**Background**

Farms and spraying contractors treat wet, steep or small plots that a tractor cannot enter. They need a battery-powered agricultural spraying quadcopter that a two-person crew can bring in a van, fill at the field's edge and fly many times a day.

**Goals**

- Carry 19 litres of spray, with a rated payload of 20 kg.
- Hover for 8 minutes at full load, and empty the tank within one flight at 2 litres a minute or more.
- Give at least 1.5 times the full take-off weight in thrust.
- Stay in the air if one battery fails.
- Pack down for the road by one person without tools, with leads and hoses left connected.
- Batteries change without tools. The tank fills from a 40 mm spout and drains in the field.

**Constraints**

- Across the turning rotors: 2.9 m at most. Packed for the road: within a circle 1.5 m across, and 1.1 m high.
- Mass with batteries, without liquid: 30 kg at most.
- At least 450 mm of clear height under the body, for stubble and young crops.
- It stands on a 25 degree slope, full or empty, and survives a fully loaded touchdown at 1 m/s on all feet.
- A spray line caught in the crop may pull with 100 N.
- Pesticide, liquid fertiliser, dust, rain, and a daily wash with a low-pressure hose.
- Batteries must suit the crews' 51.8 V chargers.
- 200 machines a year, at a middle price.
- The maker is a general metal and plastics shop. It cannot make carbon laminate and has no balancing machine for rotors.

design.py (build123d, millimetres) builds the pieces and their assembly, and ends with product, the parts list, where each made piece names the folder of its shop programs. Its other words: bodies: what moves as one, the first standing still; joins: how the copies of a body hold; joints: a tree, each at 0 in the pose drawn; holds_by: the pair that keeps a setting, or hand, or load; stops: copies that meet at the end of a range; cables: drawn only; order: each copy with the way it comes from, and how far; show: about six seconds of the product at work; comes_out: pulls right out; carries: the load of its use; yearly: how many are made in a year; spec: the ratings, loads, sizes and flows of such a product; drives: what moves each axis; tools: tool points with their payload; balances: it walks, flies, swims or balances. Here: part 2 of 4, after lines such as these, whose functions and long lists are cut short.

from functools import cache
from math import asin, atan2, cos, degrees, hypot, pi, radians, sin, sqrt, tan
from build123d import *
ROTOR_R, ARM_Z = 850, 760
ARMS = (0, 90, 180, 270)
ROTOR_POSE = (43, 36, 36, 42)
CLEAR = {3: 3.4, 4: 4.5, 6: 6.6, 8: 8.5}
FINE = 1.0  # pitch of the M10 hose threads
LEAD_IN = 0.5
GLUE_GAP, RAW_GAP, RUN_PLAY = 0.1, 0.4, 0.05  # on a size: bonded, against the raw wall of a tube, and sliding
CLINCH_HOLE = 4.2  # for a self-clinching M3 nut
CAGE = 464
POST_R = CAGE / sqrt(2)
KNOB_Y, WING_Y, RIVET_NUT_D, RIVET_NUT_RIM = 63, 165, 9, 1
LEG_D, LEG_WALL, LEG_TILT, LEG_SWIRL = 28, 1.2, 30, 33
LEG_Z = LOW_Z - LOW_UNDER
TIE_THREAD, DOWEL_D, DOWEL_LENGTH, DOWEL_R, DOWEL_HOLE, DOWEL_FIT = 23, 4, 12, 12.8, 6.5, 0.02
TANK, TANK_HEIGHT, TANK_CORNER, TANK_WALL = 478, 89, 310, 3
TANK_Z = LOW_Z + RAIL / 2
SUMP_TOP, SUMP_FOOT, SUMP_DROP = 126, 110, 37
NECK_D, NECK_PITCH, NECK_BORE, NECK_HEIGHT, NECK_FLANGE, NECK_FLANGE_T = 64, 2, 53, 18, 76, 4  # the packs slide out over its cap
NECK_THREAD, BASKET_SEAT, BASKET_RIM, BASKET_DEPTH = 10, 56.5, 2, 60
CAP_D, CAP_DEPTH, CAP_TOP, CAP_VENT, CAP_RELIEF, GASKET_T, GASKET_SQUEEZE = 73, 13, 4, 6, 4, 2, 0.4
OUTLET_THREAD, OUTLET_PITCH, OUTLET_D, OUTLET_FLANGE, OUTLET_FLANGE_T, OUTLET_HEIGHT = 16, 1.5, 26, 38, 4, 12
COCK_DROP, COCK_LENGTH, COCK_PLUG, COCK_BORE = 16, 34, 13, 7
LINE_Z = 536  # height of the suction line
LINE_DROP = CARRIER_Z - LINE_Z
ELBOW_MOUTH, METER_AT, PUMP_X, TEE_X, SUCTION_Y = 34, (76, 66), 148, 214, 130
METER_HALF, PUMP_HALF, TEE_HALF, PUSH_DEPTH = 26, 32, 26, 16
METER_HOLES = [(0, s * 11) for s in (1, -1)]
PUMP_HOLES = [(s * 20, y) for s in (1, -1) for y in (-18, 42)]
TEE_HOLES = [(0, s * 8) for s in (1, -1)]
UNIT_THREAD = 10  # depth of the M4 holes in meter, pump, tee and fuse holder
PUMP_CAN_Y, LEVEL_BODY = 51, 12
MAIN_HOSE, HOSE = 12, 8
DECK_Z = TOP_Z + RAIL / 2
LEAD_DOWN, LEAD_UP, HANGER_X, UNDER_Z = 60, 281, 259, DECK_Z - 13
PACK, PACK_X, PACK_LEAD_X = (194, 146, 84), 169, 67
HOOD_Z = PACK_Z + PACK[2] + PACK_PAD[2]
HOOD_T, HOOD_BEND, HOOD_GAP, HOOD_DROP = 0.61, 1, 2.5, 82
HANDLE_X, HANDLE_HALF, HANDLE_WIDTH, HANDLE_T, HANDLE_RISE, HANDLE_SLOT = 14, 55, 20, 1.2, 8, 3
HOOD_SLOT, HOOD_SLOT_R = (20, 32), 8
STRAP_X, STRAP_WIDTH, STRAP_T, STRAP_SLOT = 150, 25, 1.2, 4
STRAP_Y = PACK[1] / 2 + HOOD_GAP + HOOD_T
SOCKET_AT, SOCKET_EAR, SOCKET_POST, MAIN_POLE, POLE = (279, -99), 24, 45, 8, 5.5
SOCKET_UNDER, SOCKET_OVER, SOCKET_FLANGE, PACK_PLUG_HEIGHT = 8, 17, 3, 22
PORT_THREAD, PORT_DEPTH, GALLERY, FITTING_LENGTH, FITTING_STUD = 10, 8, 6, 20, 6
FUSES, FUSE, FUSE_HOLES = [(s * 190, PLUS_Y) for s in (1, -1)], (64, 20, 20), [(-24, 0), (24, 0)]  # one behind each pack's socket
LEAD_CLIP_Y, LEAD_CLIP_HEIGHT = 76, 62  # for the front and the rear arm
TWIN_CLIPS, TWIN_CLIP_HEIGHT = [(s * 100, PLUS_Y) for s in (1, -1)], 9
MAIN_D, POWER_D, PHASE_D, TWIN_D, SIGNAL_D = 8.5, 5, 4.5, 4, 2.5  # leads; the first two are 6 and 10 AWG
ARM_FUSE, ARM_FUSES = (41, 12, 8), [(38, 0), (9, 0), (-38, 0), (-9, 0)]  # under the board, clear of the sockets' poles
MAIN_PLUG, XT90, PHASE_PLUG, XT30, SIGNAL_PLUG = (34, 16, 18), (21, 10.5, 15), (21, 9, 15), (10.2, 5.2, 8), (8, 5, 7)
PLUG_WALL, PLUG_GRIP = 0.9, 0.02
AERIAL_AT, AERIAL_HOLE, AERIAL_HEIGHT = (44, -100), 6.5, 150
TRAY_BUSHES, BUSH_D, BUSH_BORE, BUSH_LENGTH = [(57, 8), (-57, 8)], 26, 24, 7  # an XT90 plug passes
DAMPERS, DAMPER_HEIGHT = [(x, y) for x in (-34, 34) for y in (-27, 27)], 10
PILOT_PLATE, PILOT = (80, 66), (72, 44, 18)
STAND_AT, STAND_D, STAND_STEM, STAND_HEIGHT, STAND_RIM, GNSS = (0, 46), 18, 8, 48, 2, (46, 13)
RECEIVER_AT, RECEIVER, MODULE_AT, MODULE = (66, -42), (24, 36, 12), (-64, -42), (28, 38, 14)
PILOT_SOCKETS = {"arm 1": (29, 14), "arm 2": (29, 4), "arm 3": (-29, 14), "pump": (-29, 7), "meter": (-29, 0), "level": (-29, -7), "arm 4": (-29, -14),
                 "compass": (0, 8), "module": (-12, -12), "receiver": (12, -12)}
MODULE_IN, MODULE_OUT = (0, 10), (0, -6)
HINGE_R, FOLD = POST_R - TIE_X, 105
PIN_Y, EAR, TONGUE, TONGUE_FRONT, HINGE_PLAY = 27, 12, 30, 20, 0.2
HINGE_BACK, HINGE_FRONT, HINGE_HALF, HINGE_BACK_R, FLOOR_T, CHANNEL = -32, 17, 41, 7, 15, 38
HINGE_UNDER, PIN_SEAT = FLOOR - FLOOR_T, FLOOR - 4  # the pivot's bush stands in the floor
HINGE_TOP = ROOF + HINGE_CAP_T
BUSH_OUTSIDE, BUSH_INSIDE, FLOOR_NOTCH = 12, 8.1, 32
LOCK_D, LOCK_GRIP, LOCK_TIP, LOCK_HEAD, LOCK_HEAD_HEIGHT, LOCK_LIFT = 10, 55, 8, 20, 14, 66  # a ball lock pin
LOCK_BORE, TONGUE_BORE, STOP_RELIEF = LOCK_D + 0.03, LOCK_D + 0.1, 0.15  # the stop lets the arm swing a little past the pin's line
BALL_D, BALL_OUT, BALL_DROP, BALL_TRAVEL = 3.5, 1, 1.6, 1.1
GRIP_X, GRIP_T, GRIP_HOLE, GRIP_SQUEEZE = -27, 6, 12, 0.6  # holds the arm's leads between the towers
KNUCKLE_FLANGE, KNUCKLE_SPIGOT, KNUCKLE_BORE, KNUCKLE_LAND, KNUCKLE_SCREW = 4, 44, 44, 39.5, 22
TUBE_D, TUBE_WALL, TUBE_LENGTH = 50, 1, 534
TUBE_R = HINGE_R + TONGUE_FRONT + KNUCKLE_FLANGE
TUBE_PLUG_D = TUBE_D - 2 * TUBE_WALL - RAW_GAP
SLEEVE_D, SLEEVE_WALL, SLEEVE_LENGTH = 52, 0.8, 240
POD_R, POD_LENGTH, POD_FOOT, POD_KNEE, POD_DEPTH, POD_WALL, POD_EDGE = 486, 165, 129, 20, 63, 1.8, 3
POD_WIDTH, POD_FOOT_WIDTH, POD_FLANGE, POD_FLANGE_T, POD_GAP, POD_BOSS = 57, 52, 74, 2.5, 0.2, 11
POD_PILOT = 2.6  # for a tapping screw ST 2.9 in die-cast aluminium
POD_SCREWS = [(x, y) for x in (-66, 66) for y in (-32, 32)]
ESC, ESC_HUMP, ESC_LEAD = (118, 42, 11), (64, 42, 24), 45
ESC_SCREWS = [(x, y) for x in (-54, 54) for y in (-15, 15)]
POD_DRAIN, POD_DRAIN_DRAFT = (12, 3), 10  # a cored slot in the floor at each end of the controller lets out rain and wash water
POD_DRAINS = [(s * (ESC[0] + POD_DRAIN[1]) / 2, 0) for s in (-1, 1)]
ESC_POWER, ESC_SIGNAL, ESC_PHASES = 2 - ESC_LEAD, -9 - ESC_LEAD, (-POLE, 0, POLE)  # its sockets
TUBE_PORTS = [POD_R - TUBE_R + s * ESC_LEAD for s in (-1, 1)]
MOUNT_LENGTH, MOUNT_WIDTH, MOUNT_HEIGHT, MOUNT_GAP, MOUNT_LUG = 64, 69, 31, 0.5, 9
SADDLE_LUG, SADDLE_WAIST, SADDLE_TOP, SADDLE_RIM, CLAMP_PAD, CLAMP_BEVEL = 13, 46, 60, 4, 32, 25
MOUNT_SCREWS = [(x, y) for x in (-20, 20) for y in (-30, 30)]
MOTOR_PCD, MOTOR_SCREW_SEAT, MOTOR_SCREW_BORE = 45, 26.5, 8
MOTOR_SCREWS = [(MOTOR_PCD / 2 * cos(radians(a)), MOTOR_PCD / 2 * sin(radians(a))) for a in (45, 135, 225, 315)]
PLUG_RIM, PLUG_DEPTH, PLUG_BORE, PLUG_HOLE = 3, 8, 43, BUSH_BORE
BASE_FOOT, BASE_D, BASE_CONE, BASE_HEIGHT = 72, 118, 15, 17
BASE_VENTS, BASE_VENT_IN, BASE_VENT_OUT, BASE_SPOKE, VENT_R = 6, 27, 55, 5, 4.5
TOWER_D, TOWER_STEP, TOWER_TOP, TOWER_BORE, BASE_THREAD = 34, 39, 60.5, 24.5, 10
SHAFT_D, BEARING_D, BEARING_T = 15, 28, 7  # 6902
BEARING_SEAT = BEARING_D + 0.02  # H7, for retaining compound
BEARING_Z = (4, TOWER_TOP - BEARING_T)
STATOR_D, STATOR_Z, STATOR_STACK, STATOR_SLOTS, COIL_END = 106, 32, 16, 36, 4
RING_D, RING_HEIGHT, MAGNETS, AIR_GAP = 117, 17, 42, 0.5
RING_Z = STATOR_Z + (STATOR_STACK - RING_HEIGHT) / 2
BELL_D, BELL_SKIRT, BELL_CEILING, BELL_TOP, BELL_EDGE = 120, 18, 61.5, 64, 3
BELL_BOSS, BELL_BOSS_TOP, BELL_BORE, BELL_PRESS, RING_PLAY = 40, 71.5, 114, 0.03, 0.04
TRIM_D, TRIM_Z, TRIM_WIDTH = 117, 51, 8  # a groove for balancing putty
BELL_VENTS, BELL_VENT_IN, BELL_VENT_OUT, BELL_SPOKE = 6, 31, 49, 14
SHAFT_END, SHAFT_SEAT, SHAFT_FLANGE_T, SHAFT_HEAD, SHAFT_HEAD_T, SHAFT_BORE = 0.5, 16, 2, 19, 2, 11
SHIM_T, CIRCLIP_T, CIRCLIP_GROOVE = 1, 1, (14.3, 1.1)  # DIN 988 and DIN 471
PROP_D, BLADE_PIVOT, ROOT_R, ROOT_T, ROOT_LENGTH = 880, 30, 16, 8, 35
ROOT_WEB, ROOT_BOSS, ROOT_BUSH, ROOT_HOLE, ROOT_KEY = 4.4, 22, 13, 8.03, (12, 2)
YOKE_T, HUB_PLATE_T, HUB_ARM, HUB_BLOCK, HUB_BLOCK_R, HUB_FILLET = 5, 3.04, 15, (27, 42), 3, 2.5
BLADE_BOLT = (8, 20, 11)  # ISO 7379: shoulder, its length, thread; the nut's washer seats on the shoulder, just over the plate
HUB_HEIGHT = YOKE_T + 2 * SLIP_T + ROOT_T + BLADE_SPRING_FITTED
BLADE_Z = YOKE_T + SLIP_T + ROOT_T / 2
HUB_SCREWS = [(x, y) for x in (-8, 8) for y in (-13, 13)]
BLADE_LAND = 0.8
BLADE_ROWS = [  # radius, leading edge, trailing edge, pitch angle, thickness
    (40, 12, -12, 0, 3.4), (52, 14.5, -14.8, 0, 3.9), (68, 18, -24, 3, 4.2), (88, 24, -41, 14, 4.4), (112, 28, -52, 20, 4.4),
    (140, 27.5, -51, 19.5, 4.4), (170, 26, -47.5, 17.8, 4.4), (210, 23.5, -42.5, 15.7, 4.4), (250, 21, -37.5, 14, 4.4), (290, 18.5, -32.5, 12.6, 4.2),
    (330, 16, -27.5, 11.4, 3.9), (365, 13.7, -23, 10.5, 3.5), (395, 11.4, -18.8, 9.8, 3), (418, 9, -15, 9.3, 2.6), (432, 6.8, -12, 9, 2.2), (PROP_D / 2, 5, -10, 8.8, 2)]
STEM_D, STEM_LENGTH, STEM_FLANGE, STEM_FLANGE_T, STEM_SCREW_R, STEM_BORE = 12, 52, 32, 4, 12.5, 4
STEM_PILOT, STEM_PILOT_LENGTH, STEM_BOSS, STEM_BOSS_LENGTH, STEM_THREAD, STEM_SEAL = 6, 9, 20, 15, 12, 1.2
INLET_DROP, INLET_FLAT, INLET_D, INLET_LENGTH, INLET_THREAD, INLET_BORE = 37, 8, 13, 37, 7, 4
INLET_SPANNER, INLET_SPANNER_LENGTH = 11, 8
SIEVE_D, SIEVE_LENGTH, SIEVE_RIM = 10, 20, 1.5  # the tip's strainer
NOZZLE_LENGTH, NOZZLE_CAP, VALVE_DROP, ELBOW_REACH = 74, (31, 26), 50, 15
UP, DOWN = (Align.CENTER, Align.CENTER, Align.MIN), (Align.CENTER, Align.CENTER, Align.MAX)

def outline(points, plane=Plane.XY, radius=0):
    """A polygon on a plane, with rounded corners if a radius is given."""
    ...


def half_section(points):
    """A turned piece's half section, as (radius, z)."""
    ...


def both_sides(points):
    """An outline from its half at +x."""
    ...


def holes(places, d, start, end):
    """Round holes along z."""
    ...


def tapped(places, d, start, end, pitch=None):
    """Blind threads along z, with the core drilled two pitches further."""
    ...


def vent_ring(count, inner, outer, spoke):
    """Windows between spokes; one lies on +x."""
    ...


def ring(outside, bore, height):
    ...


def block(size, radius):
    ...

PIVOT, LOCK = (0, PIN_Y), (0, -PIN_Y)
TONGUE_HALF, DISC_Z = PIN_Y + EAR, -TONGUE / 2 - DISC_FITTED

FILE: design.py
def make_pivot_bush():
    with BuildPart() as bush:
        Cylinder((BUSH_OUTSIDE - RUN_PLAY) / 2, HINGE_TOP - PIN_SEAT, align=UP)
        chamfer(bush.edges().filter_by(GeomType.CIRCLE), 0.3)
        holes([(0, 0)], BUSH_INSIDE, 0, HINGE_TOP - PIN_SEAT)
    return bush.part


def make_lead_grip():
    """Slit to take the sleeved leads; the towers squeeze it shut on them, so that a fold pulls at no plug on the board."""
    with BuildPart() as grip:
        with BuildSketch():
            RectangleRounded(CHANNEL + GRIP_SQUEEZE, TONGUE, 2)
            Circle(GRIP_HOLE / 2, mode=Mode.SUBTRACT)
            Rectangle(GRIP_SQUEEZE, TONGUE, align=(Align.CENTER, Align.MIN), mode=Mode.SUBTRACT)
        extrude(amount=GRIP_T)
    return grip.part


KNUCKLE_SHOULDER = TONGUE_FRONT + KNUCKLE_FLANGE
KNUCKLE_END = KNUCKLE_SHOULDER + KNUCKLE_SPIGOT


def knuckle_hollow():
    """Round, with a land for each screw's thread."""
    with BuildSketch() as hollow:
        Circle(KNUCKLE_BORE / 2)
        Rectangle(KNUCKLE_LAND, TUBE_D, mode=Mode.INTERSECT)
        fillet(hollow.vertices(), 10)
    return hollow.sketch


def make_knuckle():
    with BuildPart() as knuckle:
        with BuildSketch() as tongue:
            with Locations((-EAR, 0)):
                Rectangle(EAR + TONGUE_FRONT, 2 * TONGUE_HALF, align=(Align.MIN, Align.CENTER))
            fillet(tongue.vertices().group_by(Axis.X)[0], EAR)
        extrude(amount=TONGUE / 2, both=True)
        revolve(outline([(TONGUE_FRONT, 0), (TONGUE_FRONT, SLEEVE_D / 2), (KNUCKLE_SHOULDER, SLEEVE_D / 2), (KNUCKLE_SHOULDER, TUBE_PLUG_D / 2),
                         (KNUCKLE_END - LEAD_IN, TUBE_PLUG_D / 2), (KNUCKLE_END, TUBE_PLUG_D / 2 - LEAD_IN), (KNUCKLE_END, 0)]), Axis.X)
        with Locations(Plane.YZ):
            holes([(0, 0)], BUSH_D, -EAR, KNUCKLE_END)
        extrude(Plane.YZ.offset(KNUCKLE_END) * knuckle_hollow(), KNUCKLE_SPIGOT - 2, dir=(-1, 0, 0), mode=Mode.SUBTRACT)
        holes([PIVOT], BUSH_OUTSIDE, -TONGUE, TONGUE)
        with Locations((*LOCK, TONGUE / 2)):
            CounterSinkHole(TONGUE_BORE / 2, TONGUE_BORE / 2 + LEAD_IN, TONGUE, counter_sink_angle=90)
        with Locations(Plane.XZ):
            holes([(KNUCKLE_SHOULDER + KNUCKLE_SCREW, 0)], 4, -TUBE_D, TUBE_D)
    return knuckle.part


# ---------------------------------------------------------------- arm
def arm_stock(d, wall, length):
    """Tube along x, drilled for the knuckle's screws and the controller's leads."""
    with BuildPart() as tube:
        with Locations(Plane.YZ):
            add(ring(d, d - 2 * wall, length))
        with Locations(Plane.XZ):
            holes([(KNUCKLE_SCREW, 0)], CLEAR[4], -d, d)
        holes([(x, 0) for x in TUBE_PORTS], BUSH_D, 0, -d)
    return tube.part


def make_arm_tube():
    with BuildPart() as tube:
        add(arm_stock(TUBE_D, TUBE_WALL, TUBE_LENGTH))
        holes([(ROTOR_R - TUBE_R, 0)], STEM_PILOT + 0.2, 0, -TUBE_D)
    return tube.part


def make_root_sleeve():
    return arm_stock(SLEEVE_D, SLEEVE_WALL, SLEEVE_LENGTH)


PLUG_OUTSIDE = [(TUBE_PLUG_D / 2 - LEAD_IN, -PLUG_DEPTH), (TUBE_PLUG_D / 2, LEAD_IN - PLUG_DEPTH), (TUBE_PLUG_D / 2, 0), (TUBE_D / 2, 0),
                (TUBE_D / 2, PLUG_RIM - 1), (TUBE_D / 2 - 1, PLUG_RIM)]


def make_tube_plug():
    with BuildPart() as plug:
        revolve(half_section([(PLUG_BORE / 2, -PLUG_DEPTH), *PLUG_OUTSIDE, (PLUG_HOLE / 2, PLUG_RIM), (PLUG_HOLE / 2, 0), (PLUG_BORE / 2, 0)]), Axis.Z)
    return plug.part


def pod_body(inset):
    """The controller box's outside, or with the wall as inset its room."""
    with BuildPart() as body:
        for length, z in ((POD_LENGTH, -POD_GAP), (POD_LENGTH - 2, -POD_KNEE), (POD_FOOT + inset * 0.7, inset - POD_DEPTH)):
            with BuildSketch(Plane.XY.offset(z)):
                RectangleRounded(length - 2 * inset, POD_WIDTH + (POD_WIDTH - POD_FOOT_WIDTH) * z / POD_DEPTH - 2 * inset, 5 - inset)
        loft(ruled=True)
        fillet(body.faces().sort_by(Axis.Z)[0].edges(), POD_EDGE - inset)
    return body.part


def pod_flange(side):
    with BuildPart() as flange:
        with BuildSketch(Plane.XY.offset(side * POD_GAP)):
            RectangleRounded(POD_LENGTH + 3, POD_FLANGE, 5)
        extrude(amount=side * POD_FLANGE_T)
    return flange.part


def make_pod_box():
    """Holds the speed controller under the arm and is its heat sink: 290 cm2 in the rotor's wash shed 32 W at a rise of about 35 K."""
    with BuildPart() as box:
        add(pod_body(0))
        add(pod_flange(-1))
        fillet(box.faces().filter_by(Axis.Z).sort_by(Axis.Z)[1].inner_wires()[0].edges(), 1)
        for x, y in POD_SCREWS:
            for shrink, z in ((0, -1), (0.6, -POD_BOSS)):
                with BuildSketch(Plane.XY.offset(z)):
                    with Locations((x, y * 0.9)):
                        SlotOverall(13 - shrink, 6.6 - shrink, rotation=90)
            loft()
        add(pod_body(POD_WALL), mode=Mode.SUBTRACT)
        Cylinder(SLEEVE_D / 2, 2 * POD_LENGTH, rotation=(0, 90, 0), mode=Mode.SUBTRACT)
        holes(POD_SCREWS, POD_PILOT, 0, 2 - POD_BOSS)
        holes(ESC_SCREWS, CLEAR[3], -POD_DEPTH, POD_WALL - POD_DEPTH)
        with BuildSketch(Plane.XY.offset(POD_WALL / 2 - POD_DEPTH)):
            with Locations(*POD_DRAINS):
                SlotOverall(*POD_DRAIN, rotation=90)
        extrude(amount=POD_WALL / 2, both=True, taper=-POD_DRAIN_DRAFT, mode=Mode.SUBTRACT)
    return box.part


def make_pod_cover():
    with BuildPart() as cover:
        for x, radius in ((-POD_LENGTH / 2, SLEEVE_D / 2 + POD_WALL), (POD_LENGTH / 2, SLEEVE_D / 2 + POD_WALL)):
            with BuildSketch(Plane.YZ.offset(x)):
                Circle(radius)
        loft()
        split(bisect_by=Plane.XY.offset(POD_GAP), keep=Keep.TOP)
        add(pod_flange(1))
        Cylinder(SLEEVE_D / 2, 2 * POD_LENGTH, rotation=(0, 90, 0), mode=Mode.SUBTRACT)
        holes(POD_SCREWS, 3.2, 0, 2 * POD_FLANGE_T)
    return cover.part


def saddle_section():
    half = [(MOUNT_WIDTH / 2, MOUNT_GAP), (MOUNT_WIDTH / 2, SADDLE_LUG), (SADDLE_WAIST / 2, SADDLE_LUG + 5),
            (SADDLE_WAIST / 2, MOUNT_HEIGHT - SADDLE_RIM - 3), (SADDLE_TOP / 2, MOUNT_HEIGHT - SADDLE_RIM), (SADDLE_TOP / 2, MOUNT_HEIGHT)]
    with BuildSketch() as section:
        add(outline(both_sides(half), radius=1.5))
        Circle(TUBE_D / 2, mode=Mode.SUBTRACT)
    return section.sketch


def clamp_section():
    half = [(MOUNT_WIDTH / 2, -MOUNT_GAP), (MOUNT_WIDTH / 2, -MOUNT_LUG), (TUBE_D / 2 + 4, -MOUNT_LUG - 4),
            (CLAMP_PAD / 2, -MOUNT_HEIGHT)]
    with BuildSketch() as section:
        add(outline(both_sides(half), radius=1))
        Circle(TUBE_D / 2, mode=Mode.SUBTRACT)
    return section.sketch


def make_motor_saddle():
    with BuildPart() as saddle:
        extrude(Plane.YZ * saddle_section(), MOUNT_LENGTH / 2, both=True)
        holes(MOUNT_SCREWS, 4, 0, MOUNT_HEIGHT - SADDLE_RIM - 8)
        holes(MOTOR_SCREWS, CLEAR[4], 0, MOUNT_HEIGHT)
        holes(MOTOR_SCREWS, MOTOR_SCREW_BORE, 0, MOTOR_SCREW_SEAT)
    return saddle.part


STEM_SCREWS = [(0, STEM_SCREW_R), (0, -STEM_SCREW_R)]
CLAMP_THREADS = STEM_SCREWS + [(y, x) for x, y in STEM_SCREWS]


def make_motor_clamp():
    with BuildPart() as clamp:
        extrude(Plane.YZ * clamp_section(), MOUNT_LENGTH / 2, both=True)
        for s in (1, -1):
            split(bisect_by=Plane((s * MOUNT_LENGTH / 2, 0, 0), z_dir=(s, 0, -tan(radians(CLAMP_BEVEL)))), keep=Keep.BOTTOM)
        holes(MOUNT_SCREWS, CLEAR[4], 0, -MOUNT_LUG)
        holes(MOUNT_SCREWS, MOTOR_SCREW_BORE, -MOUNT_LUG, -MOUNT_HEIGHT)
        holes(CLAMP_THREADS, 3, 0, -MOUNT_HEIGHT)
        holes([(0, 0)], STEM_PILOT + 0.1, 0, -MOUNT_HEIGHT)
    return clamp.part


# ---------------------------------------------------------------- motor
BASE_TOWER = [((TOWER_D - GLUE_GAP) / 2 - LEAD_IN, TOWER_TOP), ((TOWER_D - GLUE_GAP) / 2, TOWER_TOP - LEAD_IN), ((TOWER_D - GLUE_GAP) / 2, STATOR_Z),
              (TOWER_STEP / 2, STATOR_Z), (TOWER_STEP / 2, BASE_HEIGHT), (BASE_D / 2, BASE_HEIGHT)]
BASE_UNDERSIDE = [(BASE_FOOT / 2, 0), (BASE_D / 2, BASE_CONE)]
UPPER_SEAT = [(BEARING_SEAT / 2 + 0.3, TOWER_TOP), (BEARING_SEAT / 2, TOWER_TOP - 0.3), (BEARING_SEAT / 2, BEARING_Z[1]), (TOWER_BORE / 2, BEARING_Z[1])]
LOWER_SEAT = [(BEARING_SEAT / 2 + LEAD_IN, 0), (BEARING_SEAT / 2, LEAD_IN), (BEARING_SEAT / 2, BEARING_Z[0] + BEARING_T),
              (TOWER_BORE / 2, BEARING_Z[0] + BEARING_T)]


def make_motor_base():
    with BuildPart() as base:
        revolve(half_section([*BASE_TOWER, *BASE_UNDERSIDE[::-1], *LOWER_SEAT, *UPPER_SEAT[::-1]]), Axis.Z)
        extrude(vent_ring(BASE_VENTS, BASE_VENT_IN, BASE_VENT_OUT, BASE_SPOKE), BASE_HEIGHT, mode=Mode.SUBTRACT)
        tapped(MOTOR_SCREWS, 4, 0, BASE_THREAD)
    return base.part


RING_SEAT, BELL_HOLE = (RING_D + RING_PLAY) / 2, (SHAFT_SEAT - BELL_PRESS) / 2
BELL_MOUTH = [(BELL_HOLE + LEAD_IN, BELL_BOSS_TOP), (BELL_HOLE, BELL_BOSS_TOP - LEAD_IN)]
BELL_CROWN = [(BELL_BOSS / 2 - LEAD_IN, BELL_BOSS_TOP), (BELL_BOSS / 2, BELL_BOSS_TOP - LEAD_IN), (BELL_BOSS / 2, BELL_TOP),
              (BELL_D / 2 - BELL_EDGE, BELL_TOP), (BELL_D / 2, BELL_TOP - BELL_EDGE)]
BELL_INSIDE = [(RING_SEAT + 0.3, BELL_SKIRT), (RING_SEAT, BELL_SKIRT + LEAD_IN), (RING_SEAT, RING_Z + RING_HEIGHT), (BELL_BORE / 2, RING_Z + RING_HEIGHT),
               (BELL_BORE / 2, BELL_CEILING), (BELL_HOLE, BELL_CEILING)]


def make_motor_bell():
    """With ring and shaft fitted it is balanced to ISO 21940 G 6.3, by putty in the groove under the vents."""
    with BuildPart() as bell:
        revolve(half_section([*BELL_MOUTH[::-1], *BELL_CROWN, (BELL_D / 2, BELL_SKIRT), *BELL_INSIDE]), Axis.Z)
        holes([(0, 0)], TRIM_D, TRIM_Z, TRIM_Z + TRIM_WIDTH)
        vents = vent_ring(BELL_VENTS, BELL_VENT_IN, BELL_VENT_OUT, BELL_SPOKE)
        extrude(vents.moved(Pos(0, 0, BELL_CEILING)), BELL_TOP - BELL_CEILING, mode=Mode.SUBTRACT)
        holes(HUB_SCREWS, 4, BELL_CEILING, BELL_BOSS_TOP)
    return bell.part


GROOVE_TOP, HUB_Z = BEARING_Z[0] - SHIM_T, BELL_BOSS_TOP + SHAFT_FLANGE_T
SHAFT_TOP, SHAFT_PILOT = HUB_Z + SHAFT_HEAD_T, (SHAFT_HEAD - RUN_PLAY) / 2
SHAFT_LOWER = [(SHAFT_D / 2 - 0.3, SHAFT_END), (SHAFT_D / 2, SHAFT_END + 0.3), (SHAFT_D / 2, BELL_CEILING),
               (SHAFT_SEAT / 2, BELL_CEILING + 1), (SHAFT_SEAT / 2, BELL_BOSS_TOP), (BELL_BOSS / 2, BELL_BOSS_TOP)]
SHAFT_UPPER = [(SHAFT_PILOT - LEAD_IN, SHAFT_TOP), (SHAFT_PILOT, SHAFT_TOP - LEAD_IN), (SHAFT_PILOT, HUB_Z), (BELL_BOSS / 2, HUB_Z)]


def make_motor_shaft():
    """The journal passes freely through the bell, whose bore meets only the larger seat. The hub's screws clamp the flange, which takes thrust and tilt."""
    with BuildPart() as shaft:
        revolve(half_section([(SHAFT_BORE / 2, SHAFT_END), *SHAFT_LOWER, *SHAFT_UPPER[::-1], (SHAFT_BORE / 2, SHAFT_TOP)]), Axis.Z)
        holes(HUB_SCREWS, CLEAR[4], BELL_BOSS_TOP, HUB_Z)
        with Locations((0, 0, GROOVE_TOP - CIRCLIP_GROOVE[1])):
            add(ring(SHAFT_D + 1, *CIRCLIP_GROOVE), mode=Mode.SUBTRACT)
    return shaft.part


# ---------------------------------------------------------------- propeller
BLADE_PIVOTS = [(BLADE_PIVOT, 0), (-BLADE_PIVOT, 0)]


def hub_plan():
    with BuildSketch() as plan:
        SlotCenterToCenter(2 * BLADE_PIVOT, 2 * HUB_ARM)
        RectangleRounded(*HUB_BLOCK, HUB_BLOCK_R)
        fillet([v for v in plan.vertices() if abs(abs(v.X) - HUB_BLOCK[0] / 2) + abs(abs(v.Y) - HUB_ARM) < 0.01], HUB_FILLET)
    return plan.sketch


def make_hub_yoke():
    with BuildPart() as yoke:
        extrude(hub_plan(), YOKE_T)
        add(block((*HUB_BLOCK, HUB_HEIGHT), HUB_BLOCK_R))
        holes([(0, 0)], SHAFT_HEAD, 0, SHAFT_HEAD_T + 0.5)
        holes(HUB_SCREWS, CLEAR[4], 0, HUB_HEIGHT)
        holes(BLADE_PIVOTS, BLADE_BOLT[0], 0, YOKE_T)
    return yoke.part


def make_hub_plate():
    with BuildPart() as plate:
        extrude(hub_plan(), HUB_PLATE_T)
        holes(HUB_SCREWS, CLEAR[4], 0, HUB_PLATE_T)
        holes(BLADE_PIVOTS, BLADE_BOLT[0], 0, HUB_PLATE_T)
    return plate.part


def aerofoil(radius, lead, trail, angle, thickness):
    """A nearly flat-bottomed section with a land at each edge."""
    shares = [(1 - cos(pi * k / 8)) / 2 for k in range(9)]
    def side(way, part):
        chord = [lead + (trail - lead) * f for f in shares]
        rise = [BLADE_LAND / 2 + part * (thickness - BLADE_LAND) * 2.6 * sqrt(f) * (1 - f) for f in shares]
        return [(y, y * tan(radians(angle)) + way * h - (thickness - BLADE_LAND) / 4) for y, h in zip(chord, rise)]
    upper, lower = side(1, 0.75), side(-1, 0.25)
    with BuildSketch(Plane.YZ.offset(radius - BLADE_PIVOT)) as section:
        with BuildLine():
            Spline(*upper)
            Line(upper[-1], lower[-1])
            Spline(*lower[::-1])
            Line(lower[0], upper[0])
        make_face()
    return section.sketch


def make_blade_bush():
    """Moulded into the blade's eye; knurl and waist key it there."""
    with BuildPart() as bush:
        Cylinder(ROOT_BUSH / 2, ROOT_T)
        with Locations((0, 0, -ROOT_KEY[1] / 2)):
            add(ring(ROOT_BUSH + 1, *ROOT_KEY), mode=Mode.SUBTRACT)
        holes([(0, 0)], ROOT_HOLE, -ROOT_T, ROOT_T)
    return bush.part


@cache
def make_blade_ccw():
    """Along +x from its pivot, leading edge toward +y. It pulls 3.9 kN at 3950 rpm, twists 1.4 degrees, and would flutter from 6000 rpm."""
    sections = [aerofoil(*row) for row in BLADE_ROWS]
    with BuildPart() as blade:
        loft(sections)
        with BuildSketch():
            with Locations(((ROOT_LENGTH - ROOT_R) / 2, 0)):
                SlotOverall(ROOT_LENGTH + ROOT_R, 2 * ROOT_R)
        extrude(amount=ROOT_WEB / 2, both=True)
        Cylinder(ROOT_BOSS / 2, ROOT_T)
        holes([(0, 0)], ROOT_KEY[0], -ROOT_T, ROOT_T)
        add(make_blade_bush(), mode=Mode.SUBTRACT)
    return blade.part


def make_blade_cw():
    return mirror(make_blade_ccw(), Plane.XZ)


# ---------------------------------------------------------------- nozzle
STEM_END, BOSS_TOP, BOSS_FOOT = -STEM_LENGTH - STEM_THREAD, STEM_BOSS_LENGTH / 2 - INLET_DROP, -STEM_BOSS_LENGTH / 2 - INLET_DROP
STEM_LOWER = [(4.3, STEM_END), (PORT_THREAD / 2, STEM_END + 0.7), (PORT_THREAD / 2, -STEM_LENGTH - 2), (4.2, -STEM_LENGTH - 2), (4.2, -STEM_LENGTH),
              (STEM_D / 2, -STEM_LENGTH), (STEM_D / 2, BOSS_FOOT), (STEM_BOSS / 2, BOSS_FOOT), (STEM_BOSS / 2, BOSS_TOP), (STEM_D / 2, BOSS_TOP),
              (STEM_D / 2, -STEM_FLANGE_T), (STEM_FLANGE / 2, -STEM_FLANGE_T)]
STEM_UPPER = [(STEM_PILOT / 2 - LEAD_IN, STEM_PILOT_LENGTH), (STEM_PILOT / 2, STEM_PILOT_LENGTH - LEAD_IN), (STEM_PILOT / 2, 0), (STEM_FLANGE / 2, 0)]


def make_nozzle_stem():
    """Its pilot passes the clamp into the tube, and keeps the motor from turning round the arm."""
    with BuildPart() as stem:
        revolve(half_section([(0, STEM_END), *STEM_LOWER, *STEM_UPPER[::-1], (0, STEM_PILOT_LENGTH)]), Axis.Z)
        holes([(0, 0)], STEM_BORE, STEM_END, 4 - INLET_DROP)
        holes(STEM_SCREWS, CLEAR[3], 0, -STEM_FLANGE_T)
        with Locations((-INLET_FLAT, 0, -INLET_DROP)):
            Box(STEM_BOSS, STEM_BOSS, STEM_BOSS_LENGTH, align=(Align.MAX, Align.CENTER, Align.CENTER), mode=Mode.SUBTRACT)
        with Locations(Plane((-INLET_FLAT, 0, -INLET_DROP), x_dir=(0, 0, 1), z_dir=(-1, 0, 0))):
            tapped([(0, 0)], PORT_THREAD, 0, -INLET_THREAD - 2, FINE)
    return stem.part


INLET_OUTSIDE = [(4.3, -INLET_THREAD), (PORT_THREAD / 2, 0.7 - INLET_THREAD), (PORT_THREAD / 2, -1.5), (4.2, -1.5), (4.2, 0), (INLET_D / 2, 0),
                 (INLET_D / 2, INLET_LENGTH - LEAD_IN), (INLET_D / 2 - LEAD_IN, INLET_LENGTH)]


def make_inlet_pipe():
    """M10 x 1, whose neck bears 15 N m; a spanner holds its flats while the fitting is screwed in. Sealant keeps the spray off both threads."""
    with BuildPart() as pipe:
        revolve(half_section([(INLET_BORE / 2, -INLET_THREAD), *INLET_OUTSIDE, (INLET_BORE / 2, INLET_LENGTH)]), Axis.Z)
        tapped([(0, 0)], 6, INLET_LENGTH, INLET_LENGTH - PORT_DEPTH)
        with Locations((0, 0, INLET_LENGTH)), GridLocations(1, INLET_SPANNER + INLET_D, 1, 2):
            Box(INLET_D, INLET_D, INLET_SPANNER_LENGTH, align=DOWN, mode=Mode.SUBTRACT)
    return pipe.part


# ---------------------------------------------------------------- bought parts
def screw(d, length, head, key):
    """The head's half section, on a shank with a chamfered tip; key is the socket's size and depth."""
    top = head[-1][1]
    with BuildPart() as piece:
        revolve(half_section([(0, -length), (0.39 * d, -length), (d / 2, 0.11 * d - length), (d / 2, 0), *head, (0, top)]), Axis.Z)
        with BuildSketch(Plane.XY.offset(top)):
            RegularPolygon(key[0] / 2, 6, major_radius=False)
        extrude(amount=-key[1], mode=Mode.SUBTRACT)
    return piece.part


def make_cap_screw(d, length):
    """ISO 4762"""
    head, key = {3: (5.5, 2.5), 4: (7, 3), 6: (10, 5), 8: (13, 6)}[d]
    return screw(d, length, [(head / 2, 0), (head / 2, 0.9 * d), (0.45 * head, d)], (key, 0.55 * d))


def make_button_screw(d, length):
    """ISO 7380"""
    head, key = {3: (5.7, 2), 4: (7.6, 2.5), 6: (10.5, 4)}[d]
    return screw(d, length, [(head / 2, 0), (head / 2, 0.08 * d), (0.45 * head, 0.22 * d), (0.36 * head, 0.42 * d), (0.6 * key, 0.55 * d)], (key, 0.33 * d))


def make_shoulder_screw():
    """ISO 7379 8 x 20, f9, with M6"""
    d, length, thread = BLADE_BOLT
    with BuildPart() as piece:
        add(screw(6, length + thread, [(6.5, 0), (6.5, 5), (6, 5.5)], (4, 3.3)))
        Cylinder((d - 0.03) / 2, length, align=DOWN)
    return piece.part


def make_o_ring(bore, cord):
    with BuildPart() as seal:
        Torus((bore + cord) / 2, cord / 2)
    return seal.part


def make_disc_spring(size, fitted):
    """As fitted; the rim bears on the piece that turns."""
    outside, bore, thickness = size
    with BuildPart() as spring:
        revolve(half_section([(bore / 2, 0), (outside / 2, fitted - thickness), (outside / 2, fitted), (bore / 2, thickness)]), Axis.Z)
    return spring.part


def make_tapping_screw():
    with BuildPart() as piece:
        revolve(half_section([(0, -9.5), (0.3, -9.5), (1.45, -7.2), (1.45, 0), (2.75, 0), (2.75, 1.4), (1.8, 2.4), (0, 2.4)]), Axis.Z)
        with Locations((0, 0, 2.4)):
            for turn in (0, 90):
                Box(2.8, 0.7, 1.3, rotation=(0, 0, turn), align=DOWN, mode=Mode.SUBTRACT)
    return piece.part


def hexagon(across, height):
    with BuildPart() as piece:
        with BuildSketch():
            RegularPolygon(across / 2, 6, major_radius=False)
        extrude(amount=height)
    return piece.part


def make_lock_nut(d):
    """ISO 10511"""
    across, body, height = {4: (7, 3.2, 5), 6: (10, 5.2, 7)}[d]
    with BuildPart() as nut:
        add(hexagon(across, body))
        Cylinder(0.47 * across, height, align=UP)
        holes([(0, 0)], d, 0, height)
    return nut.part


LOCK_SHANK = (LOCK_D - RUN_PLAY) / 2
BALL_AT = (LOCK_SHANK + BALL_OUT - BALL_D / 2, 0, -LOCK_GRIP - BALL_DROP)


def make_lock_pin():
    """Its shank bears in cap, tongue and floor. The ball stands out under the floor, and gives way only while the button is pressed."""
    r, tip, top = LOCK_HEAD / 2, -LOCK_GRIP - LOCK_TIP, LOCK_HEAD_HEIGHT
    with BuildPart() as pin:
        revolve(half_section([(0, tip), (LOCK_SHANK - 1.2, tip), (LOCK_SHANK, tip + 2.5), (LOCK_SHANK, 0), (r - 2, 0), (r - 2, 2), (r - 4, 3), (r - 4, top - 6),
                              (r, top - 4), (r, top - 1), (r - 1, top), (3.5, top), (3.5, top + 3), (0, top + 3)]), Axis.Z)
        with Locations(facing(BALL_AT, (1, 0, 0))):
            holes([(0, 0)], BALL_D + RUN_PLAY, -BALL_D / 2 - BALL_TRAVEL, BALL_D)
    return pin.part


def make_lock_ball():
    with BuildPart() as ball:
        Sphere(BALL_D / 2)
    return ball.part


def make_clinch_nut():
    with BuildPart() as nut:
        revolve(half_section([(1.5, -0.9), (CLINCH_HOLE / 2, -0.9), (CLINCH_HOLE / 2, 0), (3.15, 0), (3.15, 1.5), (1.5, 1.5)]), Axis.Z)
    return nut.part


def make_dowel():
    with BuildPart() as pin:
        Cylinder(DOWEL_D / 2, DOWEL_LENGTH, align=UP)
        chamfer(pin.edges().filter_by(GeomType.CIRCLE), 0.3)
    return pin.part


def make_rivet_nut():
    with BuildPart() as nut:
        revolve(half_section([(3, -RIVET_NUT_RIM), (6, -RIVET_NUT_RIM), (6, 0), (RIVET_NUT_D / 2, 0), (RIVET_NUT_D / 2, 12), (3, 12)]), Axis.Z)
    return nut.part


def make_carrier_knob():
    with BuildPart() as knob:
        revolve(half_section([(0, -14), (3, -14), (3, 0), (10, 0), (10, 15), (15.5, 17), (15.5, 25), (12, 28), (0, 28)]), Axis.Z)
        with Locations((0, 0, 15)), PolarLocations(17, 8):
            Cylinder(3, 13, align=UP, mode=Mode.SUBTRACT)
    return knob.part


def make_spacer(length):
    """Hexagon spacer, M3 stud below and M3 thread above."""
    with BuildPart() as spacer:
        add(hexagon(5.5, length))
        Cylinder(1.5, 5, align=DOWN)
        holes([(0, 0)], 3, length, length - 7)
    return spacer.part


def make_damper():
    with BuildPart() as damper:
        revolve(half_section([(0, -4), (1.5, -4), (1.5, 0), (5, 0), (5, 2), (4, DAMPER_HEIGHT / 2), (5, DAMPER_HEIGHT - 2), (5, DAMPER_HEIGHT),
                              (1.5, DAMPER_HEIGHT), (1.5, DAMPER_HEIGHT - 6), (0, DAMPER_HEIGHT - 6)]), Axis.Z)
    return damper.part


def make_pack_handle():
    """A loop of webbing through the hood's two slots; it lies low, and lifts when it is pulled. Its lower run, at z = 0, is stuck under the hood."""
    end = HANDLE_HALF - HANDLE_SLOT / 2
    with BuildPart() as handle:
        with BuildSketch(Plane.YZ):
            with Locations((0, HANDLE_RISE / 2)):
                RectangleRounded(2 * (end + HANDLE_T), HANDLE_RISE + 2 * HANDLE_T, HANDLE_T)
                Rectangle(2 * end, HANDLE_RISE, mode=Mode.SUBTRACT)
        extrude(amount=HANDLE_WIDTH / 2, both=True)
    return handle.part


def make_cable_bush():
    """A flange on one side of the wall and a barb on the other."""
    r = BUSH_D / 2
    with BuildPart() as bush:
        revolve(half_section([(BUSH_BORE / 2, -1), (r + 1.5, -1), (r + 1.5, 0), (r, 0), (r, 2.2), (r + 0.5, 2.2), (r - 0.5, BUSH_LENGTH),
                              (BUSH_BORE / 2, BUSH_LENGTH)]), Axis.Z)
    return bush.part


def make_knuckle_bush():
    """Smooth and bell-mouthed, for the leads slide through it."""
    r = BUSH_D / 2 + PLUG_GRIP
    with BuildPart() as bush:
        revolve(half_section([(r, -1), (r + 1.5, -1), (r + 1.5, 0), (r, 0), (r, BUSH_LENGTH), (BUSH_BORE / 2, BUSH_LENGTH), (BUSH_BORE / 2, 0.5)]), Axis.Z)
    return bush.part


def make_hood_grommet():
    """Its origin is the slot's middle on the hood's underside."""
    with BuildPart() as grommet:
        for grow, z, height, mode in ((0.5, -1.5, 1.5, Mode.ADD), (0, 0, HOOD_T, Mode.ADD), (2, HOOD_T, 1.5, Mode.ADD), (-2, -2, 5, Mode.SUBTRACT)):
            with Locations((0, 0, z)):
                add(block((HOOD_SLOT[0] + 2 * grow, HOOD_SLOT[1] + 2 * grow, height), HOOD_SLOT_R + grow), mode=mode)
    return grommet.part


def clip_eye(z):
    """Holds an arm's three leads, which run along x; the two thick ones lie at z."""
    with BuildSketch(Plane.YZ) as eye:
        with Locations((0, z + 2)):
            RectangleRounded(15.5, 14, 3)
            RectangleRounded(11.5, 10, 1.5, mode=Mode.SUBTRACT)
            Rectangle(10, 1, align=(Align.MIN, Align.CENTER), mode=Mode.SUBTRACT)
    return eye.sketch


def make_lead_clip():
    with BuildPart() as clip:
        revolve(half_section([(0, -5), (1.5, -5), (1.5, 0), (4.5, 0), (4.5, 4), (3, 7), (3, LEAD_CLIP_HEIGHT - 4), (0, LEAD_CLIP_HEIGHT - 4)]), Axis.Z)
        extrude(clip_eye(LEAD_CLIP_HEIGHT), 3.5, both=True)
    return clip.part


def make_lead_hanger():
    with BuildPart() as clip:
        Box(16, 20, 1.5, align=DOWN)
        Box(7, 8, DECK_Z - UNDER_Z - 8, align=DOWN)
        extrude(clip_eye(UNDER_Z - DECK_Z), 3.5, both=True)
    return clip.part

def make_twin_clip():
    """On a stud; the two main leads snap in from above, and stay apart and off the deck."""
    with BuildPart() as clip:
        with Locations((0, -MAIN_POLE, 0)):
            add(block((10, 2 * MAIN_POLE + MAIN_D + 5, TWIN_CLIP_HEIGHT + 3), 2))
        Cylinder(1.5, 5, align=DOWN)
        with Locations(Plane.YZ):
            holes([(y, TWIN_CLIP_HEIGHT) for y in (0, -2 * MAIN_POLE)], MAIN_D, -6, 6)
    return clip.part


def make_main_fuse():
    """The holder's base, and the cover over a bolted fuse of 41 x 12."""
    with BuildPart() as holder:
        add(block((*FUSE[:2], 10), 3))
        add(block((FUSE[0] - 10, FUSE[1] - 2, FUSE[2]), 4))
        holes(FUSE_HOLES, 4, 0, UNIT_THREAD)
    return holder.part


def make_arm_fuse():
    """A body between two solder tags, which lie on the board."""
    with BuildPart() as fuse:
        Box(ARM_FUSE[0], ARM_FUSE[1] - 4, 1, align=UP)
        add(block((ARM_FUSE[0] - 14, ARM_FUSE[1], ARM_FUSE[2]), 2))
    return fuse.part


def make_vent_valve():
    r = CAP_VENT / 2
    with BuildPart() as valve:
        revolve(half_section([(0, -9), (r - 2, -9), (r + 0.5, 0), (r, 0), (r, CAP_TOP), (r + 3, CAP_TOP), (r + 1, CAP_TOP + 1.5), (r - 1.5, CAP_TOP + 1.5),
                              (r - 1.5, 0), (0, -8)]), Axis.Z)
    return valve.part


def make_stator():
    """Laminated teeth on a spoked hub, a coil on each tooth."""
    tip = STATOR_D / 2
    with BuildPart() as stator:
        with BuildSketch():
            Circle(tip)
            with PolarLocations(tip - 6, STATOR_SLOTS, 180 / STATOR_SLOTS):
                Rectangle(14, 1.6, mode=Mode.SUBTRACT)
            add(vent_ring(6, TOWER_STEP / 2 + 1, tip - 19, 5), mode=Mode.SUBTRACT)
            Circle(TOWER_D / 2, mode=Mode.SUBTRACT)
        extrude(amount=STATOR_STACK)
        with Locations((0, 0, STATOR_STACK / 2)), PolarLocations(tip - 7.5, STATOR_SLOTS):
            Box(11, 5.2, STATOR_STACK + 2 * COIL_END)
    return stator.part


def make_magnet_ring():
    with BuildPart() as rotor:
        with BuildSketch():
            Circle(RING_D / 2)
            Circle(RING_D / 2 - 2, mode=Mode.SUBTRACT)
            with PolarLocations(STATOR_D / 2 + AIR_GAP, MAGNETS):
                Rectangle(3.2, 6.6, align=(Align.MIN, Align.CENTER))
        extrude(amount=RING_HEIGHT)
    return rotor.part


def make_circlip():
    """DIN 471, 15 x 1"""
    with BuildPart() as clip:
        with BuildSketch():
            with Locations((-0.5, 0)):
                Circle(8.9)
            with Locations((8.6, 0)):
                RectangleRounded(4, 8, 1.5)
            Circle(CIRCLIP_GROOVE[0] / 2, mode=Mode.SUBTRACT)
            Rectangle(12, 1.4, align=(Align.MIN, Align.CENTER), mode=Mode.SUBTRACT)
            with Locations((9, 2.3), (9, -2.3)):
                Circle(0.85, mode=Mode.SUBTRACT)
        extrude(amount=CIRCLIP_T)
    return clip.part


def mouth(at, way=(0, 0, 1), across=(1, 0, 0)):
    """Where a plug sits on a unit; its long side lies across."""
    return Plane(at, x_dir=across, z_dir=way).location


def keyed_sockets(size, *mouths):
    with Locations(*[place * Pos(0, 0, -size[2] * 2 / 3) for place in mouths]):
        add(keyed(size, PLUG_WALL, size[2]), mode=Mode.SUBTRACT)


ESC_MOUTHS = [mouth((x, 0, ESC[2]), across=(0, 1, 0)) for x in (ESC_POWER, ESC_SIGNAL, ESC_LEAD)]
PILOT_MOUTHS = [mouth((*at, PILOT[2])) for at in PILOT_SOCKETS.values()]
MODULE_MOUTHS, RECEIVER_MOUTH = [mouth((*at, MODULE[2])) for at in (MODULE_IN, MODULE_OUT)], mouth((0, 0, RECEIVER[2]))
PUMP_MOUTHS = [mouth((-31, 46, s * 5 - LINE_DROP), (0, 1, 0)) for s in (-1, 1)]
METER_MOUTH, LEVEL_MOUTH = mouth((0, -12, 6 - LINE_DROP), (0, -1, 0)), mouth((0, 0, -LEVEL_BODY), (0, 0, -1))


def make_speed_controller():
    """Its transistors lie on the base plate, which is screwed to the pod's floor on heat paste."""
    with BuildPart() as unit:
        add(block(ESC, 3))
        add(block(ESC_HUMP, 3))
        holes(ESC_SCREWS, 3, 0, 8)
        for size, place in zip((XT90, SIGNAL_PLUG, PHASE_PLUG), ESC_MOUTHS):
            keyed_sockets(size, place)
    return unit.part


def make_flight_controller():
    with BuildPart() as unit:
        add(block(PILOT, 5))
        keyed_sockets(SIGNAL_PLUG, *PILOT_MOUTHS)
    return unit.part


def make_receiver():
    with BuildPart() as unit:
        add(block(RECEIVER, 2))
        keyed_sockets(SIGNAL_PLUG, RECEIVER_MOUTH)
    return unit.part


def make_power_module():
    with BuildPart() as unit:
        add(block(MODULE, 2))
        for size, place in zip((XT30, SIGNAL_PLUG), MODULE_MOUTHS):
            keyed_sockets(size, place)
    return unit.part


def make_pack():
    with BuildPart() as pack:
        Box(*PACK, align=UP)
        fillet(pack.edges(), 3)
    return pack.part


def make_pack_strap():
    """A closed loop round hood, pack and deck, with its buckle on top."""
    height = HOOD_Z + HOOD_T - DECK_Z
    with BuildPart() as strap:
        with BuildSketch(Plane.YZ):
            with Locations((0, height / 2)):
                RectangleRounded(2 * (STRAP_Y + STRAP_T), height + 2 * STRAP_T, 2)
                Rectangle(2 * STRAP_Y, height, mode=Mode.SUBTRACT)
        extrude(amount=STRAP_WIDTH / 2, both=True)
        with Locations((0, 0, height + STRAP_T)):
            add(block((STRAP_WIDTH + 8, 46, 4), 3))
    return strap.part


def make_pack_socket():
    with BuildPart() as socket:
        add(block((11, 2 * SOCKET_EAR + 9, SOCKET_FLANGE), 4))
        with Locations((0, 0, -SOCKET_UNDER)):
            add(block((MAIN_PLUG[1], MAIN_PLUG[0], SOCKET_UNDER + SOCKET_OVER), 3))
        with Locations(Location((0, 0, SOCKET_OVER - 10), 90)):
            add(keyed(MAIN_PLUG, 2, 10), mode=Mode.SUBTRACT)
        holes([(0, SOCKET_EAR), (0, -SOCKET_EAR)], CLEAR[3], 0, SOCKET_FLANGE)
    return socket.part


def make_pack_plug():
    with BuildPart() as plug:
        add(block((MAIN_PLUG[1], MAIN_PLUG[0], PACK_PLUG_HEIGHT), 3))
        with Locations(Location((0, 0, -10), 90)):
            add(keyed(MAIN_PLUG, 2 - PLUG_GRIP, 10))
    return plug.part


def keyed(size, wall, height):
    """An XT plug's outline: two corners are cut, so that it goes in one way only."""
    x, y, cut = size[0] / 2 - wall, size[1] / 2 - wall, size[1] / 4
    with BuildPart() as piece:
        extrude(outline([(-x, -y), (x - cut, -y), (x, cut - y), (x, y - cut), (x - cut, y), (-x, y)]), height, dir=(0, 0, 1))
    return piece.part


def make_board_socket(size):
    with BuildPart() as socket:
        add(keyed(size, 0, size[2]))
        keyed_sockets(size, mouth((0, 0, size[2])))
    return socket.part


def make_plug(size):
    with BuildPart() as plug:
        add(keyed(size, 0, size[2]))
        with Locations((0, 0, -size[2] * 0.6)):
            add(keyed(size, PLUG_WALL - PLUG_GRIP, size[2] * 0.6))
    return plug.part


def make_compass():
    with BuildPart() as puck:
        Cylinder(GNSS[0] / 2, GNSS[1], align=UP)
        fillet(puck.edges().sort_by(Axis.Z)[-1], 5)
    return puck.part


def make_aerial():
    with BuildPart() as whip:
        revolve(half_section([(0, -9), (AERIAL_HOLE / 2, -9), (AERIAL_HOLE / 2, 0), (5, 0), (5, 30), (3.8, 36), (2.6, AERIAL_HEIGHT - 2),
                              (1.5, AERIAL_HEIGHT), (0, AERIAL_HEIGHT)]), Axis.Z)
    return whip.part


def make_aerial_nut():
    with BuildPart() as nut:
        add(hexagon(8, 2.5))
        holes([(0, 0)], AERIAL_HOLE, 0, 2.5)
    return nut.part


def push_in(hose, length):
    """A push-in end along +z, with its release collar; still solid, without its bore."""
    r = hose / 2
    with BuildPart() as end:
        revolve(half_section([(0, 0), (r + 2.5, 0), (r + 2.5, length - 4), (r + 1.2, length - 4), (r + 1.2, length - 2), (r + 2.5, length - 2),
                              (r + 2.5, length), (0, length)]), Axis.Z)
    return end.part


def facing(at, way):
    """The place at which a part's +z points that way."""
    return Plane(at, z_dir=way).location


def make_straight_fitting(hose, thread):
    with BuildPart() as fitting:
        add(push_in(hose, FITTING_LENGTH))
        add(hexagon(hose + 5.2, 6))
        Cylinder(thread / 2, FITTING_STUD, align=DOWN)
        holes([(0, 0)], thread - 3.5, -FITTING_STUD, FITTING_LENGTH)
        holes([(0, 0)], hose, FITTING_LENGTH - PUSH_DEPTH, FITTING_LENGTH)
    return fitting.part


def make_elbow_fitting():
    """M6 stud along -z, the hose leaves along +y."""
    with BuildPart() as fitting:
        add(hexagon(11, 6))
        Cylinder(3, FITTING_STUD, align=DOWN)
        Cylinder(5, ELBOW_REACH, align=UP)
        with Locations(facing((0, -6, ELBOW_REACH), (0, 1, 0))):
            add(push_in(HOSE, FITTING_LENGTH + 6))
            holes([(0, 0)], 4, 3, FITTING_LENGTH)
            holes([(0, 0)], HOSE, FITTING_LENGTH + 6 - PUSH_DEPTH, FITTING_LENGTH + 6)
        holes([(0, 0)], 3, -FITTING_STUD, ELBOW_REACH)
    return fitting.part


OUTLET_FACE = TANK_Z - SUMP_DROP - OUTLET_HEIGHT


def make_strainer_elbow():
    """Screws into the outlet, and then swivels. Its strainer stands in the sump, above the silt; the windows' 50-mesh gauze is left out"""
    drop = OUTLET_FACE - LINE_Z
    with BuildPart() as elbow:
        revolve(half_section([(0, -drop), (7, -drop), (7, -5), (11, -5), (11, 0), (OUTLET_THREAD / 2, 0), (OUTLET_THREAD / 2, 11), (6.5, 11),
                              (6.5, 40), (0, 40)]), Axis.Z)
        with Locations(facing((-8, 0, -drop), (1, 0, 0))):
            add(push_in(MAIN_HOSE, ELBOW_MOUTH + 8))
            holes([(0, 0)], 9, 3, ELBOW_MOUTH)
            holes([(0, 0)], MAIN_HOSE, ELBOW_MOUTH + 8 - PUSH_DEPTH, ELBOW_MOUTH + 8)
        holes([(0, 0)], 8, -drop, 38)
        with Locations((0, 0, OUTLET_HEIGHT + TANK_WALL + 3)):
            for turn in (0, 90):
                Box(16, 4, 20, rotation=(0, 0, turn), align=UP, mode=Mode.SUBTRACT)
    return elbow.part


def make_filler_basket():
    """Its origin is the rim's underside; the windows' 50-mesh gauze is left out"""
    r = NECK_BORE / 2 - 1
    with BuildPart() as basket:
        revolve(half_section([(0, -BASKET_DEPTH), (r - 2, -BASKET_DEPTH), (r, 0), (BASKET_SEAT / 2 - 0.25, 0), (BASKET_SEAT / 2 - 0.25, BASKET_RIM),
                              (r - 1.2, BASKET_RIM), (r - 3.2, 1.2 - BASKET_DEPTH), (0, 1.2 - BASKET_DEPTH)]), Axis.Z)
        with Locations((0, 0, 4 - BASKET_DEPTH)), PolarLocations(r, 6):
            Box(12, 17, BASKET_DEPTH - 18, align=UP, mode=Mode.SUBTRACT)
    return basket.part


def make_drain_cock():
    """Screws into the sump's floor, with a tail for a hose below; its plug lies along y."""
    with BuildPart() as cock:
        revolve(half_section([(0, -COCK_LENGTH), (5.5, -COCK_LENGTH), (6.5, 4 - COCK_LENGTH), (6, 4 - COCK_LENGTH), (6, -COCK_DROP - 10), (9, -COCK_DROP - 10), (9, 0),
                              (OUTLET_THREAD / 2, 0), (OUTLET_THREAD / 2, 11), (0, 11)]), Axis.Z)
        with Locations((0, 0, -5)):
            add(hexagon(20, 5))
        with Locations(facing((0, 0, -COCK_DROP), (0, -1, 0))):
            Cylinder(COCK_PLUG / 2 + 2, 24)
            holes([(0, 0)], COCK_PLUG + RUN_PLAY, -9, 12)
        holes([(0, 0)], COCK_BORE, -COCK_LENGTH, 11)
    return cock.part


def make_drain_lever():
    """The cock's plug, shut; a quarter turn points the lever down and opens it."""
    with BuildPart() as lever:
        with Locations(facing((0, 9, 0), (0, -1, 0))):
            Cylinder(COCK_PLUG / 2, 21.2, align=UP)
        with BuildSketch(Plane.XZ.offset(12.2)):
            SlotCenterPoint((-10, 0), (0, 0), COCK_PLUG + 1)
        extrude(amount=4)
        with Locations(Plane.YZ):
            holes([(0, 0)], COCK_BORE, -COCK_PLUG, COCK_PLUG)
    return lever.part


def make_level_sensor():
    """Its prism stands in the sump and tells wet from dry."""
    with BuildPart() as sensor:
        revolve(half_section([(0, -LEVEL_BODY), (7, -LEVEL_BODY), (7, 0), (OUTLET_THREAD / 2, 0), (OUTLET_THREAD / 2, 11), (5, 11), (5, 22), (0, 27)]), Axis.Z)
        with Locations((0, 0, -5)):
            add(hexagon(20, 5))
        keyed_sockets(SIGNAL_PLUG, LEVEL_MOUTH)
    return sensor.part


def in_line(body, half, threads):
    """A unit that hangs under the carrier, with a 12 mm port toward each end of x."""
    with BuildPart() as unit:
        add(body)
        for s in (1, -1):
            with Locations(facing((0, 0, -LINE_DROP), (s, 0, 0))):
                add(push_in(MAIN_HOSE, half))
                holes([(0, 0)], 8, 0, half)
                holes([(0, 0)], MAIN_HOSE, half - PUSH_DEPTH, half)
        holes(threads, 4, 0, -UNIT_THREAD)
    return unit.part


def make_flow_meter():
    with BuildPart() as body:
        Box(14, 32, 12, align=DOWN)
        Box(12, 14, LINE_DROP, align=DOWN)
        with Locations((0, 0, 6 - LINE_DROP)):
            Cylinder(14, 24, rotation=(90, 0, 0))
        keyed_sockets(SIGNAL_PLUG, METER_MOUTH)
    return in_line(body.part, METER_HALF, METER_HOLES)


def make_pump():
    """Valve head, eccentric housing and the motor's base, on a foot."""
    with BuildPart() as body:
        with Locations((0, 12, -10)):
            add(block((50, 72, 10), 5))
        with Locations((0, 12, 0)):
            Box(26, 60, LINE_DROP, align=DOWN)
        with BuildSketch(Plane.XZ.offset(22)):
            with Locations((0, -LINE_DROP)):
                RectangleRounded(46, 50, 9)
        extrude(amount=-44)
        with Locations((-28, 34, -LINE_DROP)):
            Box(20, 24, 20)
        for size, place in zip((XT30, SIGNAL_PLUG), PUMP_MOUTHS):
            keyed_sockets(size, place)
        with Locations(facing((0, 22, -LINE_DROP), (0, 1, 0))):
            Cylinder(24, PUMP_CAN_Y - 23, align=UP)
            holes([(0, 0)], 6.05, 4, PUMP_CAN_Y)
    return in_line(body.part, PUMP_HALF, PUMP_HOLES)


def make_pump_rotor():
    with BuildPart() as can:
        revolve(half_section([(0, -24), (3, -24), (3, 0), (23, 0), (23, 20), (20, 23), (0, 23)]), Axis.Z)
        with Locations((0, 0, 21)), PolarLocations(13, 5):
            Cylinder(4, 2, align=UP, mode=Mode.SUBTRACT)
    return can.part


def make_tee():
    """In from -x; 12 mm on toward -y, 8 mm toward +y."""
    ports = (((-1, 0, 0), MAIN_HOSE), ((0, -1, 0), MAIN_HOSE), ((0, 1, 0), HOSE))
    with BuildPart() as tee:
        Box(10, 26, 12, align=DOWN)
        Box(6, 14, LINE_DROP, align=DOWN)
        with Locations((0, 0, -LINE_DROP)):
            Box(19, 19, 19)
        for way, hose in ports:
            with Locations(facing((0, 0, -LINE_DROP), way)):
                add(push_in(hose, TEE_HALF))
        for way, hose in ports:
            with Locations(facing((0, 0, -LINE_DROP), way)):
                holes([(0, 0)], hose - 3, -5, TEE_HALF)
                holes([(0, 0)], hose, TEE_HALF - PUSH_DEPTH, TEE_HALF)
        holes(TEE_HOLES, 4, 0, -UNIT_THREAD)
    return tee.part


def make_nozzle_body():
    """M10 x 1 above, a wing collar, and at its side the diaphragm valve that stops dripping."""
    with BuildPart() as body:
        revolve(half_section([(0, 0), (8.5, 0), (8.5, -3), (11, -4), (11, -10), (8.5, -12), (8.5, 12 - NOZZLE_LENGTH), (8, 12 - NOZZLE_LENGTH),
                              (8, -NOZZLE_LENGTH), (0, -NOZZLE_LENGTH)]), Axis.Z)
        with Locations((0, 0, -9)):
            add(block((32, 8, 5), 3))
        with Locations(facing((0, 0, -VALVE_DROP), (-1, 0, 0))):
            Cylinder(7, 14, align=UP)
            with Locations((0, 0, 13)):
                Cylinder(16, 14, align=UP)
                with PolarLocations(17, 10):
                    Cylinder(2.2, 14, align=UP, mode=Mode.SUBTRACT)
            with Locations((0, 0, 27)):
                Cone(13, 8, 5, align=UP)
                Cylinder(7, 16, align=UP)
        holes([(0, 0)], PORT_THREAD, 0, -STEM_THREAD - STEM_SEAL)
        holes([(0, 0)], STEM_BORE, 0, -NOZZLE_LENGTH)
        holes([(0, 0)], SIEVE_D + 1, SIEVE_LENGTH + 2 - NOZZLE_LENGTH, -NOZZLE_LENGTH)
    return body.part


def make_tip_strainer():
    """Its rim lies between body and tip; the windows' 100-mesh gauze is left out"""
    with BuildPart() as sieve:
        Cylinder(7.5, SIEVE_RIM, align=UP)
        Cylinder(SIEVE_D / 2, SIEVE_RIM + SIEVE_LENGTH, align=UP)
        holes([(0, 0)], SIEVE_D - 2, 0, SIEVE_RIM + SIEVE_LENGTH)
        with Locations((0, 0, SIEVE_RIM + 2)), PolarLocations(SIEVE_D / 2, 4):
            Box(4, 4, SIEVE_LENGTH - 4, align=UP, mode=Mode.SUBTRACT)
    return sieve.part


def make_nozzle_cap():
    """Its origin is the tip's top; M16 x 1.5 draws tip and strainer against the body."""
    r, height = NOZZLE_CAP[0] / 2, NOZZLE_CAP[1]
    with BuildPart() as cap:
        revolve(half_section([(8, 9), (r - 4, 9), (r, 4), (r, -6), (r - 3, -12), (8, 9 - height), (5.1, 9 - height), (5.1, -3), (8, -3)]), Axis.Z)
        with Locations((0, 0, -10)), PolarLocations(r + 1, 8):
            Cylinder(2.4, 19, align=UP, mode=Mode.SUBTRACT)
    return cap.part


def make_nozzle_tip():
    with BuildPart() as tip:
        revolve(half_section([(STEM_BORE / 2, 0), (7.5, 0), (7.5, -3), (5, -3), (5, -21), (3, -24), (0.5, -24), (0.5, -21), (STEM_BORE / 2, -19)]), Axis.Z)
        extrude(outline([(0, -22), (1, -24), (-1, -24)], Plane.YZ), 6, both=True, mode=Mode.SUBTRACT)
    return tip.part


# ---------------------------------------------------------------- places
FLIP = Rot(180, 0, 0)
QUARTER = [Rot(0, 0, a) for a in ARMS]
SIDE = [Rot(0, 0, a + 45) * Pos(CAGE / 2, 0, 0) * Rot(0, 0, 90) for a in ARMS]
CORNER = [q * Pos(POST_R, 0, 0) * Rot(0, 0, 135) for q in QUARTER]
LEG = [q * Pos(POST_R, 0, LEG_Z) * Rot(0, 0, LEG_SWIRL) * Rot(0, -LEG_TILT, 0) for q in QUARTER]
HINGE = [q * Pos(HINGE_R, 0, ARM_Z) for q in QUARTER]
TUBE = [q * Pos(TUBE_R, 0, ARM_Z) for q in QUARTER]
POD = [q * Pos(POD_R, 0, ARM_Z) for q in QUARTER]
MOUNT = [q * Pos(ROTOR_R, 0, ARM_Z) for q in QUARTER]
MOTOR = [m * Pos(0, 0, MOUNT_HEIGHT) for m in MOUNT]
ROTOR = [m * Rot(0, 0, pose - a) for m, pose, a in zip(MOTOR, ROTOR_POSE, ARMS)]
HUB = [r * Pos(0, 0, HUB_Z) for r in ROTOR]
BLADE = [[h * Rot(0, 0, a) * Pos(BLADE_PIVOT, 0, BLADE_Z) for a in (0, 180)] for h in HUB]
